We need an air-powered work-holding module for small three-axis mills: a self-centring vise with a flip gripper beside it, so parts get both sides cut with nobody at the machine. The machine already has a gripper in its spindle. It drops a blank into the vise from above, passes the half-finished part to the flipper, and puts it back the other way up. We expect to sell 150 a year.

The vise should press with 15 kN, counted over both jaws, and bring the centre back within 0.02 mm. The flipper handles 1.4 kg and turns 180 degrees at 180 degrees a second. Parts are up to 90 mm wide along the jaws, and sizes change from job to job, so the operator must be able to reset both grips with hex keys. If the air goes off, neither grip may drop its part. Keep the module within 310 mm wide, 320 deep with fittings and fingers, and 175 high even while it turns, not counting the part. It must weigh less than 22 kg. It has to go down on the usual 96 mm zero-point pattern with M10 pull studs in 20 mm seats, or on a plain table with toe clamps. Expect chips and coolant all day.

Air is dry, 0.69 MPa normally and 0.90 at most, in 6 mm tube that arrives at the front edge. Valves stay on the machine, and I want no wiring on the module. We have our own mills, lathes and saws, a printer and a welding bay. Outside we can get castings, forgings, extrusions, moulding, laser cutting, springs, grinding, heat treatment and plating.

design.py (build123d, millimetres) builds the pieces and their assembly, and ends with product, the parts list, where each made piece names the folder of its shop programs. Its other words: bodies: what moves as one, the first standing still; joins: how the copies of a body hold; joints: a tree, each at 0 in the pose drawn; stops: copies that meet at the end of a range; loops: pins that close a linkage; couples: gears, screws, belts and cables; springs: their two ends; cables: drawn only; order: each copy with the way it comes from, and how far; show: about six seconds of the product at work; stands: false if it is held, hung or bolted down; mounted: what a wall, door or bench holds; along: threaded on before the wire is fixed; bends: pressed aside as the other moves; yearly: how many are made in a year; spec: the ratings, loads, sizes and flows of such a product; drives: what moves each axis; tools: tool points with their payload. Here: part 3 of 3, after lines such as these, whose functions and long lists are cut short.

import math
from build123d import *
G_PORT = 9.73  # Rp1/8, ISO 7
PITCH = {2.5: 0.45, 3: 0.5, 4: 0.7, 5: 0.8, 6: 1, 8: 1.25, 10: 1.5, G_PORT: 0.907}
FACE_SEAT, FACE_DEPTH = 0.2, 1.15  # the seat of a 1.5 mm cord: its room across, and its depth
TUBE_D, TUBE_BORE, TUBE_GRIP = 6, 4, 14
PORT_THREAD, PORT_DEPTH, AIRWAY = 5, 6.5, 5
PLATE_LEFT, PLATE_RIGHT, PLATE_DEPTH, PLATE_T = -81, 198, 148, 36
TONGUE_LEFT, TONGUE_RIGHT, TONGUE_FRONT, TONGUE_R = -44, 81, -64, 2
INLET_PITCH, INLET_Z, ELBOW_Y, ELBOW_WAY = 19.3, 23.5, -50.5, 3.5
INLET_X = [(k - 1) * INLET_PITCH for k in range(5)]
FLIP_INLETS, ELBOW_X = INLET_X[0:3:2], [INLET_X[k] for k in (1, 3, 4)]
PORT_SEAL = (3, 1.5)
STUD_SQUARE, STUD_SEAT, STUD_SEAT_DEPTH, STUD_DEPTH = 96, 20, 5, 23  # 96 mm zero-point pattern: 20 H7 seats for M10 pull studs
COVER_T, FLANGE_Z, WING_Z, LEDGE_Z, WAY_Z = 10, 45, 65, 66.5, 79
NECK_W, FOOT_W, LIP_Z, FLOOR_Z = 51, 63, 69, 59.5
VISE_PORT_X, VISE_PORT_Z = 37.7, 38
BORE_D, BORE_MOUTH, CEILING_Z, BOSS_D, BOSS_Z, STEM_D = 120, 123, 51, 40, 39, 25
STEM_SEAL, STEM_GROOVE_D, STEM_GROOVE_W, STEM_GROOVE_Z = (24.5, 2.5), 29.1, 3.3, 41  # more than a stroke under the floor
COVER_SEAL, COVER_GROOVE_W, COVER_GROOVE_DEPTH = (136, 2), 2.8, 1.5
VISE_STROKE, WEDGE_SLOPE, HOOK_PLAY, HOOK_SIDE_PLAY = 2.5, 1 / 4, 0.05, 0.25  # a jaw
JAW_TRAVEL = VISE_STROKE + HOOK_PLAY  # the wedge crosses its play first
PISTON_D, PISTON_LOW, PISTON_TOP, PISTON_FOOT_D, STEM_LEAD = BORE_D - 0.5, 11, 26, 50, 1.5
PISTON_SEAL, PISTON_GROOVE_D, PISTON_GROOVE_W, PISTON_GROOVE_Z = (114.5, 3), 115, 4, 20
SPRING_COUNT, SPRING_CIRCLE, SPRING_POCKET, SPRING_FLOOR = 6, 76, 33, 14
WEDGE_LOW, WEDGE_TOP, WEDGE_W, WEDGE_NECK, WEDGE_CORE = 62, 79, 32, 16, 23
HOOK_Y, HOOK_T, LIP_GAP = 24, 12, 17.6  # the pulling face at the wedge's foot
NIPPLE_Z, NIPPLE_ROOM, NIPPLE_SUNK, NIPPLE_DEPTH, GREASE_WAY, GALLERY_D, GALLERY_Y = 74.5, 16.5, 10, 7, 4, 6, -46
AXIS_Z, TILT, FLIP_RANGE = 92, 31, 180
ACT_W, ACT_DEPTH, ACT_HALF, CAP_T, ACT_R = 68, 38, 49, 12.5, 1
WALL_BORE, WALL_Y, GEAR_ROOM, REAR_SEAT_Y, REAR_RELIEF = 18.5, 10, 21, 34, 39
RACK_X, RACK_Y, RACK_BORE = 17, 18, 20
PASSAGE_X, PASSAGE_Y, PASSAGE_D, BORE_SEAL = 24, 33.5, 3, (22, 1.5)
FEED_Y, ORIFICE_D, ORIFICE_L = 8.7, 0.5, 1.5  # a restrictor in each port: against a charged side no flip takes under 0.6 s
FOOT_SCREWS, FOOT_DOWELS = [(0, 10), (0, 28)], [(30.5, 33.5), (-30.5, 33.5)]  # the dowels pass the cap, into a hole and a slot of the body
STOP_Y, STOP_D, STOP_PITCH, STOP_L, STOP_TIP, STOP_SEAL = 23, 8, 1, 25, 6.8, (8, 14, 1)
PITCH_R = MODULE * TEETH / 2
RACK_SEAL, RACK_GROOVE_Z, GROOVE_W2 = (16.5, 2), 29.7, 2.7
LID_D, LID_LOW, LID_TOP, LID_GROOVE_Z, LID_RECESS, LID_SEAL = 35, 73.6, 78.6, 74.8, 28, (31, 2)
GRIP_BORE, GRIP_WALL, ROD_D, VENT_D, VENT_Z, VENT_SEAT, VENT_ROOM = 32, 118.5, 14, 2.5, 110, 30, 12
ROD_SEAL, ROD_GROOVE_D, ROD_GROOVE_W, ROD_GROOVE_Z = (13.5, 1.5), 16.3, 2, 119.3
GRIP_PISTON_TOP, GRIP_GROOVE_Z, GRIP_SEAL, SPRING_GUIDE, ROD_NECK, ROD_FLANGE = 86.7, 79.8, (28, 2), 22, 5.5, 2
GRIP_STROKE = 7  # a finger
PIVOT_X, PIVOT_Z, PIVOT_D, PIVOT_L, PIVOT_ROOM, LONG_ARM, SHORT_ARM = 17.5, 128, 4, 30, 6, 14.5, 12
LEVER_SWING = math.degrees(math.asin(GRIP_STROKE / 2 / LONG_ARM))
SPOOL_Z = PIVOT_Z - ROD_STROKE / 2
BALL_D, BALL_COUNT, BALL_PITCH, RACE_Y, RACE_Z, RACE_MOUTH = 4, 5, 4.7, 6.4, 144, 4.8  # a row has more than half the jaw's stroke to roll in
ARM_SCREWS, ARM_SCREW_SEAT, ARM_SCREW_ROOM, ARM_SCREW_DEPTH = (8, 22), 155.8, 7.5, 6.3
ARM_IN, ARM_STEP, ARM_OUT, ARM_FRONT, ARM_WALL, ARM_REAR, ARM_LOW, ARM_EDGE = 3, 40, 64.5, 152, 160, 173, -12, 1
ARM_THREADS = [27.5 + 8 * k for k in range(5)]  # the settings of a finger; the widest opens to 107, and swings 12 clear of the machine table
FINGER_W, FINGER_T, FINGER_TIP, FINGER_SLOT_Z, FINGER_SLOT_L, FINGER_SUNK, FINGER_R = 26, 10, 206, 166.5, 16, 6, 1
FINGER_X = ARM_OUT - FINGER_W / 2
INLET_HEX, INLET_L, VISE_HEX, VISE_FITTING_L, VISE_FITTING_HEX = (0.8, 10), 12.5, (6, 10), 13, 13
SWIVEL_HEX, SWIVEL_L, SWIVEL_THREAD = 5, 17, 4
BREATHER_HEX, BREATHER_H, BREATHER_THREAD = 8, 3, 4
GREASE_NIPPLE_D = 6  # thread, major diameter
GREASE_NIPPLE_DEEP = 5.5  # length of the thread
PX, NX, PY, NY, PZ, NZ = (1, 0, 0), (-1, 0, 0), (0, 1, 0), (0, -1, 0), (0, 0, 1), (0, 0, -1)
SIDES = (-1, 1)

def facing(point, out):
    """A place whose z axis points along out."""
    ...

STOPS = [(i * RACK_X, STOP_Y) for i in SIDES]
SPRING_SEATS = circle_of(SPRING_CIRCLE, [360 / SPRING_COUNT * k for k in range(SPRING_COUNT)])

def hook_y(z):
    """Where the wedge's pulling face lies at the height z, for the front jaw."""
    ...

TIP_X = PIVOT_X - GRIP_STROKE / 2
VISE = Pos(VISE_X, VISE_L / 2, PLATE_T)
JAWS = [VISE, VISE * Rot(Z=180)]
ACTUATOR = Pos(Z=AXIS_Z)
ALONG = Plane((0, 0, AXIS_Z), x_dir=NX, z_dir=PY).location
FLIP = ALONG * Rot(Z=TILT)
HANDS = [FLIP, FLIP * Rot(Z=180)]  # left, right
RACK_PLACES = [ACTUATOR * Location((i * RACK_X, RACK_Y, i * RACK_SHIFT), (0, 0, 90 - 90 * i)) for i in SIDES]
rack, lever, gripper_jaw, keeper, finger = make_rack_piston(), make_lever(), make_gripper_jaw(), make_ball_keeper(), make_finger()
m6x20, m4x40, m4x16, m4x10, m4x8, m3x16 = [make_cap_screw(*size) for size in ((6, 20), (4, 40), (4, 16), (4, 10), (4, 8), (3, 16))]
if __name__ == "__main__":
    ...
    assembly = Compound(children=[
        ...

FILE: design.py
        *[place * Pos(x, 0, ARM_SCREW_SEAT) * m4x8 for place in HANDS for x in ARM_SCREWS],  # Finger adapter screw
        *[FLIP * Plane((i * FINGER_X, -FINGER_T / 2, ARM_WALL), x_dir=NX, z_dir=PY).location * finger for i in (1, -1)],  # Finger
        *[FLIP * facing((i * x, FINGER_T / 2 - FINGER_SUNK, FINGER_SLOT_Z), PY) * m4x10 for i in (1, -1) for x in ARM_THREADS[2::2]],  # Finger screw
    ])


# ================================================================ product
def at(place, x=0, y=0, z=0):
    return list((place * Pos(x, y, z)).position)


def way(place, x=0, y=0, z=0):
    return list(((place * Pos(x, y, z)).position - place.position).normalized())


def copies(name, first, last=None):
    """Copies 1 to first, or first to last."""
    return [f"{name}-{k}" for k in (range(first, last + 1) if last else range(1, first + 1))]


def ball_row(n):
    return copies("Ball", BALL_COUNT * (n - 1) + 1, BALL_COUNT * n)


def made(name, material, finish, **more):
    return {name: {"folder": name.lower().replace(" ", "_"), "material": material, "finish": finish, **more}}


def male(d, length):
    return [{"male": True, "d": d, "pitch": PITCH[d], "from": [0, 0, 0], "to": [0, 0, -length]}]


def o_ring(size):
    return {"bought": f"ORING {size[0]}x{size[1]}", "material": "rubber NBR", "finish": "black rubber"}


def screw(size, finish="blackened steel"):
    return {"bought": size, "finish": finish}


def brass(name, grams, **more):
    return {"bought": name, "material": "brass", "finish": "nickel", "grams": grams, **more}


def polymer(name, grams, finish="#23272e plastic"):
    return {"bought": name, "material": "pom", "finish": finish, "grams": grams}


def rubber(name, grams, material="rubber NBR"):
    return {"bought": name, "material": material, "finish": "black rubber", "grams": grams}


def wear_ring(size, grams):
    return {**polymer(f"split piston guide ring {size}, acetal", grams, "white plastic"), "flexible": True}


def steel(name, grams, finish="ground steel", **more):
    return {"bought": name, "material": "steel", "finish": finish, "grams": grams, **more}


def female(d, pitch, points, depth):
    return [{"male": False, "d": d, "pitch": pitch, "from": [x, y, 0], "to": [x, y, depth]} for x, y in points]


def tube(length):
    return {"bought": f"polyurethane air tube 6 x 4, 10 bar, {length} long", "material": "TPU", "finish": "black plastic", "grams": round(0.019 * length, 1), "tube": TUBE_D}


def put(names, direction=None, travel=40, **more):
    step = {"put": [names] if isinstance(names, str) else names, **more}
    return {**step, "from": list(direction), "travel": travel} if direction else step


def group(name, *steps):
    return {"group": name, "steps": list(steps)}


ALUMINIUM, BRIGHT, DARK = "aluminium 6061-T6", "aluminium", "#3c4549 phosphated steel"
STRAIGHT, SHORT = "compact one-touch fitting R1/8 with sealant for 6 mm tube, long hexagon 12, 10 bar", "compact one-touch fitting R1/8 with sealant for 6 mm tube, short hexagon 13, 10 bar"
ELBOW, HALF_ELBOW = "compact one-touch elbow R1/8 with sealant for 6 mm tube, 90 degrees, 10 bar", "compact one-touch elbow R1/8 with sealant for 6 mm tube, 45 degrees, 10 bar"
SWIVEL, STOP_BOLT = "rotary push-in fitting M5, 6 mm tube, on ball bearings, 10 bar", "stop screw M8 x 1 x 25, hardened, with a bonded urethane cushion pad in its tip, 0.1 J"
SMALL_BEARING, THIN_BEARING = "sealed ball bearing 6801-2RS, 12 x 21 x 5, 1.9 kN", "sealed ball bearing 6806-2RS, 30 x 42 x 7, 4.5 kN"
BEARING_PARTS = [[f"{end} bearing {part}-1" for part in ("outer ring", "seals", "inner ring")] for end in ("Front", "Rear")]
HAND_PARTS = [[f"Gripper jaw-{n}", f"{side} finger adapter-1", f"Finger-{n}", *ball_row(2 * n - 1), *ball_row(2 * n),
               *[f"{name}-{k}" for name in ("Ball keeper", "Keeper screw", "Finger adapter screw", "Finger screw") for k in (2 * n - 1, 2 * n)]] for n, side in ((1, "Left"), (2, "Right"))]
JAW_PARTS = [[f"Master jaw-{n}", f"Top jaw-{n}", f"Grease nipple-{n}", *copies("Jaw screw", 2 * n - 1, 2 * n)] for n in (1, 2)]
RACK_PARTS = [[f"Rack piston-{n}", *copies("Rack O-ring", 2 * n - 1, 2 * n), *copies("Wear ring", 2 * n - 1, 2 * n)] for n in (1, 2)]
RACK_RATIO = math.radians(PITCH_R)
RATED_BAR, PEAK_BAR = 6.9, 9
RACK_ROOMS = [[at(ACTUATOR, i * RACK_X, RACK_Y - 5, 1 - ACT_HALF), at(ACTUATOR, -i * RACK_X, RACK_Y, ACT_HALF - 1)] for i in SIDES]
AIR_ROOMS = [RACK_ROOMS[0], [at(FLIP, z=LID_TOP - 0.5)], RACK_ROOMS[1],
             [at(VISE, -VISE_PORT_X, -VISE_PORT_X, CEILING_Z - 5)], [at(VISE, VISE_PORT_X, -VISE_PORT_X, (COVER_T + PISTON_LOW) / 2)]]

product = {
    "name": "Pneumatic flip-and-clamp module",
    "yearly": 150,
    "pieces": {
        **made("Manifold plate", ALUMINIUM, BRIGHT),
        **made("Vise body", "alloy steel 42CrMo4", DARK),
        **made("Vise cover", "steel C45", DARK),
        **made("Vise piston", "steel C45", "chrome"),
        **made("Wedge", "case-hardening steel 16MnCr5", "steel"),
        **made("Master jaw", "case-hardening steel 16MnCr5", "ground steel"),
        **made("Top jaw", "tool steel O1", "ground steel"),
        **made("Chip cover", "steel C45", DARK),
        **made("Cover post", "steel C45", DARK),
        **made("Clamp spring", "spring steel", "steel"),
        **made("Actuator body", "aluminium 6063-T6", BRIGHT),
        **made("Top cap", ALUMINIUM, "#505052 anodised aluminium"),
        **made("Port cap", ALUMINIUM, "#505052 anodised aluminium",
               threads=female(STOP_D, STOP_PITCH, STOPS, CAP_T - FACE_DEPTH) + female(6, PITCH[6], FOOT_SCREWS, CAP_T)),
        **made("Rack piston", "alloy steel 42CrMo4", "blackened steel"),
        **made("Pinion", "alloy steel 42CrMo4", "blackened steel"),
        **made("Bearing retainer", ALUMINIUM, BRIGHT),
        **made("Rotary table", ALUMINIUM, BRIGHT),
        **made("Gripper adapter", ALUMINIUM, "#15181d anodised aluminium"),
        **made("Gripper body", ALUMINIUM, BRIGHT),
        **made("Gripper piston", "alloy steel 42CrMo4", "nickel"),
        **made("Gripper cap", ALUMINIUM, BRIGHT),
        **made("Gripper spring", "spring steel", "steel"),
        **made("Lever", "tool steel O1", "blackened steel"),
        **made("Guide rail", "stainless steel 420", "stainless steel"),
        **made("Gripper jaw", "stainless steel 420", "stainless steel"),
        **made("Ball keeper", "stainless steel 304", "stainless steel"),
        **made("Left finger adapter", ALUMINIUM, BRIGHT),
        **made("Right finger adapter", ALUMINIUM, BRIGHT),
        **made("Finger", "stainless steel 420", "stainless steel"),  # hardened, for its teeth
        "Inlet fitting": brass(STRAIGHT, 9, threads=male(G_PORT, PORT_THREAD)),
        "Inlet collar": polymer(STRAIGHT, 0.3, "#39424f plastic"),
        "Vise fitting": brass(SHORT, 10, threads=male(G_PORT, PORT_THREAD)),
        "Vise fitting collar": polymer(SHORT, 0.3),
        "Elbow stud": brass(ELBOW, 7, threads=male(G_PORT, PORT_THREAD)),
        "Elbow body": polymer(ELBOW, 2),
        "Elbow sleeve": brass(ELBOW, 0.4),
        "Elbow collar": polymer(ELBOW, 0.3),
        "Half elbow stud": brass(HALF_ELBOW, 7, threads=male(G_PORT, PORT_THREAD)),
        "Half elbow body": polymer(HALF_ELBOW, 2),
        "Half elbow sleeve": brass(HALF_ELBOW, 0.4),
        "Half elbow collar": polymer(HALF_ELBOW, 0.3),
        "Swivel stud": brass(SWIVEL, 6, threads=male(5, SWIVEL_THREAD)),
        "Swivel body": brass(SWIVEL, 8),
        "Gripper tube": tube(130),
        "Clamp tube": tube(81),
        "Release tube": tube(133),
        "Port O-ring": o_ring(PORT_SEAL),
        "Passage O-ring": o_ring(PORT_SEAL),
        "Bore O-ring": o_ring(BORE_SEAL),
        "Rod O-ring": o_ring(ROD_SEAL),
        "Cover O-ring": o_ring(COVER_SEAL),
        "Stem O-ring": o_ring(STEM_SEAL),
        "Vise piston O-ring": o_ring(PISTON_SEAL),
        "Rack O-ring": o_ring(RACK_SEAL),
        "Gripper piston O-ring": o_ring(GRIP_SEAL),
        "Gripper cap O-ring": o_ring(LID_SEAL),
        "Stem wiper": rubber("rod wiper 25 x 33 x 4/7, nitrile", 2),
        "Wear ring": wear_ring("20 x 17 x 4", 0.5),
        "Vise wear ring": wear_ring("120 x 117 x 4", 3),
        "Gripper wear ring": wear_ring("32 x 29 x 2.5", 0.5),
        "Breather": brass("breather plug M5 with a sintered bronze filter, 40 micrometres", 2, threads=male(5, BREATHER_THREAD)),

        "Stop screw": steel(STOP_BOLT, 8, "blackened steel", threads=[{"male": True, "d": STOP_D, "pitch": STOP_PITCH, "from": [0, 0, 0], "to": [0, 0, -STOP_L]}]),
        "Stop cushion": rubber(STOP_BOLT, 0.1, "TPU"),
        "Stop seal": steel("thread seal washer M8, 8 x 14 x 1, steel with a nitrile lip that seals in the thread, 16 bar", 0.7, "zinc steel"),
        "Draw bolt seal": steel("bonded seal M10, 10.7 x 16 x 1.5, nitrile, 400 bar", 1, "zinc steel"),
        "Front bearing outer ring": steel(SMALL_BEARING, 3),
        "Front bearing seals": rubber(SMALL_BEARING, 1),  # with the balls and their grease between them
        "Front bearing inner ring": steel(SMALL_BEARING, 2),
        "Rear bearing outer ring": steel(THIN_BEARING, 11),
        "Rear bearing seals": rubber(THIN_BEARING, 5),
        "Rear bearing inner ring": steel(THIN_BEARING, 9),
        "Toothed ring": steel("toothed snap ring for a 12 mm shaft, spring steel", 0.5, "steel", flexible=True),
        "Table circlip": steel("shaft circlip DIN 471 15 x 1, groove 14.3 x 1.1", 0.7, "blackened steel"),
        "Cap circlip": steel("bore circlip DIN 472 35 x 1.5, groove 37 x 1.6", 3.5, "blackened steel"),
        "Table key": steel("parallel key DIN6885 A 3 x 3 x 16, steel C45", 1.1),
        "Vise dowel": steel("hardened dowel pin 6 m6 x 30, steel, ISO 8734", 6.6),
        "Clocking dowel": steel("hardened dowel pin 4 m6 x 10, steel, ISO 8734", 1),
        "Foot dowel": steel("hardened dowel pin 4 m6 x 30, steel, ISO 8734", 3),
        "Pivot pin": steel("hardened dowel pin 4 m6 x 30, steel, ISO 8734", 3),
        "Grease nipple": steel("grease nipple M6, DIN 71412 A, straight", 3.1, "zinc steel", threads=male(GREASE_NIPPLE_D, GREASE_NIPPLE_DEEP)),
        "Ball": {"bought": "BALL 4"},
        "Vise bolt": screw("ISO4762 M10x45", "stainless steel"),
        "Draw bolt": screw("ISO4762 M10x55"),
        "Jaw screw": screw("ISO4762 M8x20"),
        "Cover screw": screw("ISO4762 M6x16"),
        "Chip cover screw": screw("ISO10642 M6x25"),
        "Foot screw": screw("ISO4762 M6x20"),
        "Adapter screw": screw("ISO4762 M6x16"),
        "Gripper screw": screw("ISO4762 M4x40", "stainless steel"),
        "Cap screw": screw("ISO4762 M4x16", "stainless steel"),
        "Retainer screw": screw("ISO4762 M4x8"),
        "Finger adapter screw": screw("ISO4762 M4x8", "stainless steel"),
        "Finger screw": screw("ISO4762 M4x10", "stainless steel"),
        "Rail screw": screw("ISO4762 M3x16", "stainless steel"),
        "Keeper screw": screw("ISO7380 M2.5x4", "stainless steel"),
        "Link plug": screw("ISO4026 M3x3", "stainless steel"),
        "Cross plug": screw("ISO4026 M4x3", "stainless steel"),
        "Lock nut": screw("ISO4035 M8x1", "zinc steel"),
    },
    "bodies": {
        "base": ["Manifold plate-1"],
        "table": ["Rotary table-1", "Pinion-1", "Front bearing inner ring-1", "Rear bearing inner ring-1", "Toothed ring-1", "Table key-1", "Table circlip-1",
                  "Gripper adapter-1", "Gripper body-1", "Gripper cap-1", "Gripper cap O-ring-1", "Cap circlip-1", "Swivel stud-1", "Gripper spring-1", "Guide rail-1",
                  "Rod O-ring-1", "Breather-1",
                  *copies("Clocking dowel", 2), *copies("Adapter screw", 4), *copies("Gripper screw", 4), *copies("Pivot pin", 2), *copies("Rail screw", 4)],
        "left rack": RACK_PARTS[0],
        "right rack": RACK_PARTS[1],
        "gripper piston": ["Gripper piston-1", "Gripper piston O-ring-1", "Gripper wear ring-1"],
        "left lever": ["Lever-1"],
        "right lever": ["Lever-2"],
        "left finger": HAND_PARTS[0],
        "right finger": HAND_PARTS[1],
        "vise piston": ["Vise piston-1", "Vise piston O-ring-1", "Vise wear ring-1", "Wedge-1", "Draw bolt-1", "Draw bolt seal-1"],
        "front jaw": JAW_PARTS[0],
        "rear jaw": JAW_PARTS[1],
    },
    "joins": [
        *[[pin, "Manifold plate-1", "press"] for pin in copies("Vise dowel", 2) + copies("Foot dowel", 2)],
        *[[pin, "Gripper body-1", "press"] for pin in copies("Pivot pin", 2)],
        ["Clocking dowel-1", "Rotary table-1", "press"],
        ["Clocking dowel-2", "Gripper body-1", "press"],
        ["Front bearing outer ring-1", "Actuator body-1", "press"],
        ["Rear bearing inner ring-1", "Rotary table-1", "press"],
        *[[f"Stop cushion-{n}", f"Stop screw-{n}", "glue"] for n in (1, 2)],
        ["Toothed ring-1", "Pinion-1", "snap"],
        ["Table circlip-1", "Pinion-1", "snap"],
        ["Cap circlip-1", "Gripper body-1", "snap"],
        # each tube is pushed into a collet, which lets go when its collar is pressed
        ["Gripper tube-1", "Half elbow collar-1", "press"],
        ["Gripper tube-1", "Swivel body-1", "press"],
        ["Clamp tube-1", "Elbow collar-1", "press"],
        ["Clamp tube-1", "Vise fitting collar-1", "press"],
        ["Release tube-1", "Elbow collar-2", "press"],
        ["Release tube-1", "Vise fitting collar-2", "press"],
    ],
    "joints": [
        # the flip's range is that of the stop screws as set; backed off by 0.8 mm each, they give 190 degrees
        {"name": "flip", "type": "hinge", "on": "base", "moves": "table", "at": at(ALONG, z=REAR_SEAT_Y), "axis": PY, "range": [-TILT, FLIP_RANGE - TILT]},
        {"name": "left rack", "type": "slide", "on": "base", "moves": "left rack", "at": at(RACK_PLACES[0]), "axis": PZ},
        {"name": "right rack", "type": "slide", "on": "base", "moves": "right rack", "at": at(RACK_PLACES[1]), "axis": NZ},
        {"name": "grip", "type": "slide", "on": "table", "moves": "left finger", "at": at(FLIP, TIP_X, 0, RACE_Z), "axis": way(FLIP, x=1), "range": [0, GRIP_STROKE]},
        {"name": "right finger", "type": "slide", "on": "table", "moves": "right finger", "at": at(FLIP, -TIP_X, 0, RACE_Z), "axis": way(FLIP, x=-1)},
        {"name": "gripper piston", "type": "slide", "on": "table", "moves": "gripper piston", "at": at(FLIP, z=GRIP_PISTON_TOP), "axis": PY},
        *[{"name": f"{side} lever", "type": "hinge", "on": "table", "moves": f"{side} lever", "at": at(place, PIVOT_X, 0, PIVOT_Z), "axis": way(place, y=1)}
          for side, place in zip(("left", "right"), HANDS)],
        {"name": "vise", "type": "slide", "on": "base", "moves": "front jaw", "at": at(VISE, 0, GALLERY_Y, NIPPLE_Z), "axis": NY, "range": [0, JAW_TRAVEL]},
        {"name": "rear jaw", "type": "slide", "on": "base", "moves": "rear jaw", "at": at(VISE, 0, -GALLERY_Y, NIPPLE_Z), "axis": PY},
        {"name": "vise piston", "type": "slide", "on": "base", "moves": "vise piston", "at": at(VISE, z=PISTON_TOP), "axis": PZ},
    ],
    "stops": [
        {"joint": "flip", "at": -TILT, "between": ["Rack piston-1", "Stop screw-1"]},
        {"joint": "flip", "at": FLIP_RANGE - TILT, "between": ["Rack piston-2", "Stop screw-2"]},
        {"joint": "grip", "at": 0, "between": ["Gripper piston-1", "Gripper cap-1"]},
        {"joint": "grip", "at": GRIP_STROKE, "between": ["Gripper piston-1", "Gripper body-1"]},
        {"joint": "vise", "at": 0, "between": ["Vise piston-1", "Vise cover-1"]},
        {"joint": "vise", "at": JAW_TRAVEL, "between": ["Vise piston-1", "Vise body-1"]},
    ],
    "bends": [[f"Stop cushion-{n}", f"Rack piston-{n}"] for n in (1, 2)],
    "couples": [{"follows": f"{side} rack", "drive": "flip", "ratio": RACK_RATIO, "between": [f"Rack piston-{n}", "Pinion-1"]} for n, side in ((1, "left"), (2, "right"))],
    "loops": [
        *[{"type": "slot", "between": [f"{side} finger", f"{side} lever"], "at": at(place, TIP_X, 0, PIVOT_Z + LONG_ARM * math.cos(math.radians(LEVER_SWING))),
           "axis": way(place, y=1), "along": PY} for side, place in zip(("left", "right"), HANDS)],
        *[{"type": "slot", "between": ["gripper piston", f"{side} lever"], "at": at(place, PIVOT_X - SHORT_ARM * math.cos(math.radians(LEVER_SWING)), 0, SPOOL_Z),
           "axis": way(place, y=1), "along": way(place, x=1)} for side, place in zip(("left", "right"), HANDS)],
        *[{"type": "slot", "between": [f"{side} jaw", "vise piston"], "at": at(place, (WEDGE_W + WEDGE_NECK) / 4, hook_y(LIP_Z) - HOOK_T / 2, LIP_Z),
           "axis": PX, "along": way(place, 0, WEDGE_SLOPE, 1)} for side, place in zip(("front", "rear"), JAWS)],
    ],
    "springs": [
        {"copy": "Gripper spring-1", "from": ["table", at(FLIP, z=GRIP_WALL)], "to": ["gripper piston", at(FLIP, z=GRIP_PISTON_TOP)]},
        *[{"copy": name, "from": ["base", at(VISE, x, y, CEILING_Z)], "to": ["vise piston", at(VISE, x, y, SPRING_FLOOR)]}
          for name, (x, y) in zip(copies("Clamp spring", SPRING_COUNT), SPRING_SEATS)],
    ],
    # Flip and vise at 0.69 MPa (rated) and 0.90 MPa (peak), less friction. Flip: two 20 mm pistons on a 9 mm radius. Its restrictors hold it to 320 degrees a second,
    # where gripper and part bring 0.04 J to a pad that takes 0.1; exhaust throttles at the valve trim it to the rated speed.
    # Grip: a spring shuts it, with 300 N shut (rated) and 430 N open (peak), through the levers, both fingers summed; a 32 mm piston opens it, from 0.57 MPa on.
    # Vise: a 120 mm piston and six springs on a wedge of 1 in 4, both jaws summed.
    "drives": [
        {"joint": "flip", "by": ["Actuator body-1", "Rack piston-1"], "rated": 3.3, "peak": 4.3, "speed": 180},
        {"joint": "grip", "by": ["Gripper body-1", "Gripper piston-1"], "rated": 210, "peak": 300, "speed": 50},
        {"joint": "vise", "by": ["Vise body-1", "Vise piston-1"], "rated": 15100, "peak": 19000, "speed": 5},
    ],
    "tools": [{"on": "Finger-1", "at": at(FLIP, z=(ARM_REAR + FINGER_TIP) / 2), "payload_kg": 1.4}],
    # Supply: dry air at 0.69 MPa, 0.90 at most, from the machine's valves. There is nothing electric, and the three tubes are pieces.
    #   inlet 1, 5/2 valve: plate, restrictor, under the left rack and over the right one: flips over
    #   inlet 2, 3/2 valve: half elbow, gripper tube, hollow pinion, swivel, gripper cap: opens the fingers
    #   inlet 3, the valve of inlet 1: under the right rack and over the left one: flips back
    #   inlet 4, 5/2 valve behind a regulator: elbow, clamp tube, over the vise's piston: clamps
    #   inlet 5, the valve of inlet 4: elbow, release tube, under the vise's piston: releases
    # When the machine's dump valve vents them, the springs keep vise and gripper shut.
    # That valve must refill them softly, at 0.3 MPa a second at most: a vented flip has no air to brake on.
    "cables": [],
    "order": [
        # every screw but the jaws', the fingers' and the stops' goes in with medium threadlocker, the plugs with thread sealant
        # held at their gap, the jaws trap the wedge between their two slopes; pushed flush with the body's ends, they put it over the stem
        group("wedge and jaws", put("Wedge-1"), *[put(f"Master jaw-{n}", way(place, 0, -WEDGE_SLOPE, -1)) for n, place in enumerate(JAWS, 1)]),
        group("vise piston", put("Vise piston-1"), put("Vise piston O-ring-1", PZ), put("Vise wear ring-1", NZ), put(copies("Clamp spring", SPRING_COUNT), PZ, 50)),
        group("vise cover", put("Vise cover-1"), put("Cover O-ring-1", PZ)),
        group("vise", put("Vise body-1"), put("Stem O-ring-1", NZ, 50), put("Stem wiper-1", PZ), put("@wedge and jaws", NY, 160), put("@vise piston", NZ, 70),
              put("Draw bolt seal-1", NZ), put("Draw bolt-1", NZ, 80), put("@vise cover", NZ), put(copies("Cover screw", 8), NZ),
              put("Grease nipple-1", NY), put("Grease nipple-2", PY), put(copies("Cover post", 2), PZ), put("Chip cover-1", PZ), put(copies("Chip cover screw", 2), PZ),
              put(copies("Top jaw", 2), PZ), put(copies("Jaw screw", 4), PZ),
              *[put([f"Vise fitting-{n}", f"Vise fitting collar-{n}"], NY) for n in (1, 2)]),
        *[group(f"rack {n}", put(f"Rack piston-{n}"), put(f"Wear ring-{2 * n - 1}", NZ), put(f"Wear ring-{2 * n}", PZ), put(f"Rack O-ring-{2 * n}", PZ)) for n in (1, 2)],
        group("pinion", put("Pinion-1"), put("Table key-1", way(FLIP, x=1))),
        # the bearing is pressed on by its inner ring, and then slides into the body
        group("table", put("Rotary table-1"), put("Bearing retainer-1", NY), put(BEARING_PARTS[1], NY)),
        group("top cap", put("Top cap-1"), put(copies("Link plug", 3, 4), PY), put("Cross plug-1", NX), put("Cross plug-2", PX),
              put(copies("Bore O-ring", 3, 4) + copies("Passage O-ring", 3, 4), NZ)),
        group("port cap", put("Port cap-1"), put(copies("Link plug", 2), PY), put(copies("Bore O-ring", 2) + copies("Passage O-ring", 2), PZ)),
        group("actuator", put("Actuator body-1"), put(BEARING_PARTS[0], NY), put("@rack 1", PZ, 110), put("@rack 2", PZ, 110),
              put(["Rack O-ring-1", "Rack O-ring-3"], NZ, 60),  # each rack is pushed out below to take this ring, so that none passes the gear room
              put("@pinion", PY, 60), put("Toothed ring-1", NY), put("@table", PY), put(copies("Retainer screw", 4), PY), put("Table circlip-1", PY),
              put("@top cap", PZ), put(copies("Cap screw", 5, 8), PZ), put("@port cap", NZ), put(copies("Cap screw", 4), NZ),
              *[put([f"Stop screw-{n}", f"Stop cushion-{n}"], NZ) for n in (1, 2)], put(copies("Stop seal", 2), NZ), put(copies("Lock nut", 2), NZ)),
        group("gripper piston", put("Gripper piston-1"), put("Gripper piston O-ring-1", NY), put("Gripper wear ring-1", PY, 60), put("Gripper spring-1", PY, 50)),
        group("gripper cap", put("Gripper cap-1"), put("Gripper cap O-ring-1", NY)),
        *[group(f"jaw {n}", put(f"Gripper jaw-{n}"), put(f"Ball keeper-{2 * n - 1}", way(place, x=-1)), put(f"Keeper screw-{2 * n - 1}", way(place, x=-1)))
          for n, place in enumerate(HANDS, 1)],
        group("gripper", put("Gripper body-1"), put("Clocking dowel-2", NY), put("Rod O-ring-1", PY), put("@gripper piston", NY, 70),
              put("@gripper cap", NY), put("Cap circlip-1", NY),  # a hand press holds the cap down on the spring meanwhile
              put(["Swivel stud-1", "Swivel body-1"], NY), put("Breather-1", way(FLIP, x=-1)),
              *[put(f"Lever-{n}", way(place, x=1)) for n, place in enumerate(HANDS, 1)], put(copies("Pivot pin", 2), way(FLIP, y=-1), 50),
              put("Guide rail-1", PY), put(copies("Rail screw", 4), PY),
              # each jaw is set on its lever; then its balls are pushed into the closed raceways from the rail's end
              *[step for n, place in enumerate(HANDS, 1) for step in (put(f"@jaw {n}", PY), put(ball_row(2 * n - 1) + ball_row(2 * n), way(place, x=1)),
                                                                      put(f"Ball keeper-{2 * n}", way(place, x=1)), put(f"Keeper screw-{2 * n}", way(place, x=1)))]),
        put("Manifold plate-1"),
        put(copies("Foot dowel", 2), PZ),
        put(copies("Port O-ring", 2), PZ),
        put("@actuator", PZ),
        put(copies("Foot screw", 2), NZ),
        put("Clocking dowel-1", PY),
        put("Gripper adapter-1", PY),
        put(copies("Adapter screw", 4), PY, 50),
        put("@gripper", PY, 50),
        put(copies("Gripper screw", 4), PY, 80),
        put(["Left finger adapter-1", "Right finger adapter-1"], PY),
        put(copies("Finger adapter screw", 4), PY),
        put(copies("Finger", 2), way(FLIP, y=1)),
        put(copies("Finger screw", 4), way(FLIP, y=1)),
        put(copies("Vise dowel", 2), PZ),
        put("@vise", PZ),
        put(copies("Vise bolt", 4), PZ, 100),
        *[put([f"Inlet fitting-{n}", f"Inlet collar-{n}"], NY) for n in range(1, 6)],
        put([f"Half elbow {part}-1" for part in ("stud", "body", "sleeve", "collar")], PZ),
        *[put([f"Elbow {part}-{n}" for part in ("stud", "body", "sleeve", "collar")], PZ) for n in (2, 1)],
        # the tubes are bent by hand and pushed home; only the gripper's is threaded, through the pinion, and it is freed with the gripper drawn off
        *[put(name, in_place="threaded") for name in ("Gripper tube-1", "Clamp tube-1", "Release tube-1")],
    ],
    "show": [
        {"move": {"flip": -TILT, "vise": JAW_TRAVEL}, "seconds": 0.8},
        {"move": {"grip": GRIP_STROKE}, "seconds": 0.6},
        {"move": {"grip": 0}, "seconds": 0.6},
        {"move": {"flip": FLIP_RANGE - TILT}, "seconds": 1.5},
        {"move": {"grip": GRIP_STROKE}, "seconds": 0.6},
        {"move": {"vise": 0}, "seconds": 0.7},
        {"move": {"flip": 0, "grip": 0}, "seconds": 1.2},
    ],
    "mounted": ["Manifold plate-1"],
    "stands": False,
    "spec": {
        "size": [PLATE_RIGHT - PLATE_LEFT, None, 157.5],
        "grams": 20000,
        "flows": [{"of": "air", "bar": RATED_BAR, "in": [x, TONGUE_FRONT - INLET_L + 1, INLET_Z], "out": room, "bore": ORIFICE_D if x in FLIP_INLETS else 2}
                  for x, rooms in zip(INLET_X, AIR_ROOMS) for room in rooms],
        "mates": [["Manifold plate-1", "M10"], ["Manifold plate-1", f"holes {STUD_SQUARE}"]],
        "loads": [{"in": name, "bar": PEAK_BAR} for name in ("Vise body-1", "Actuator body-1", "Gripper body-1")],
    },
}
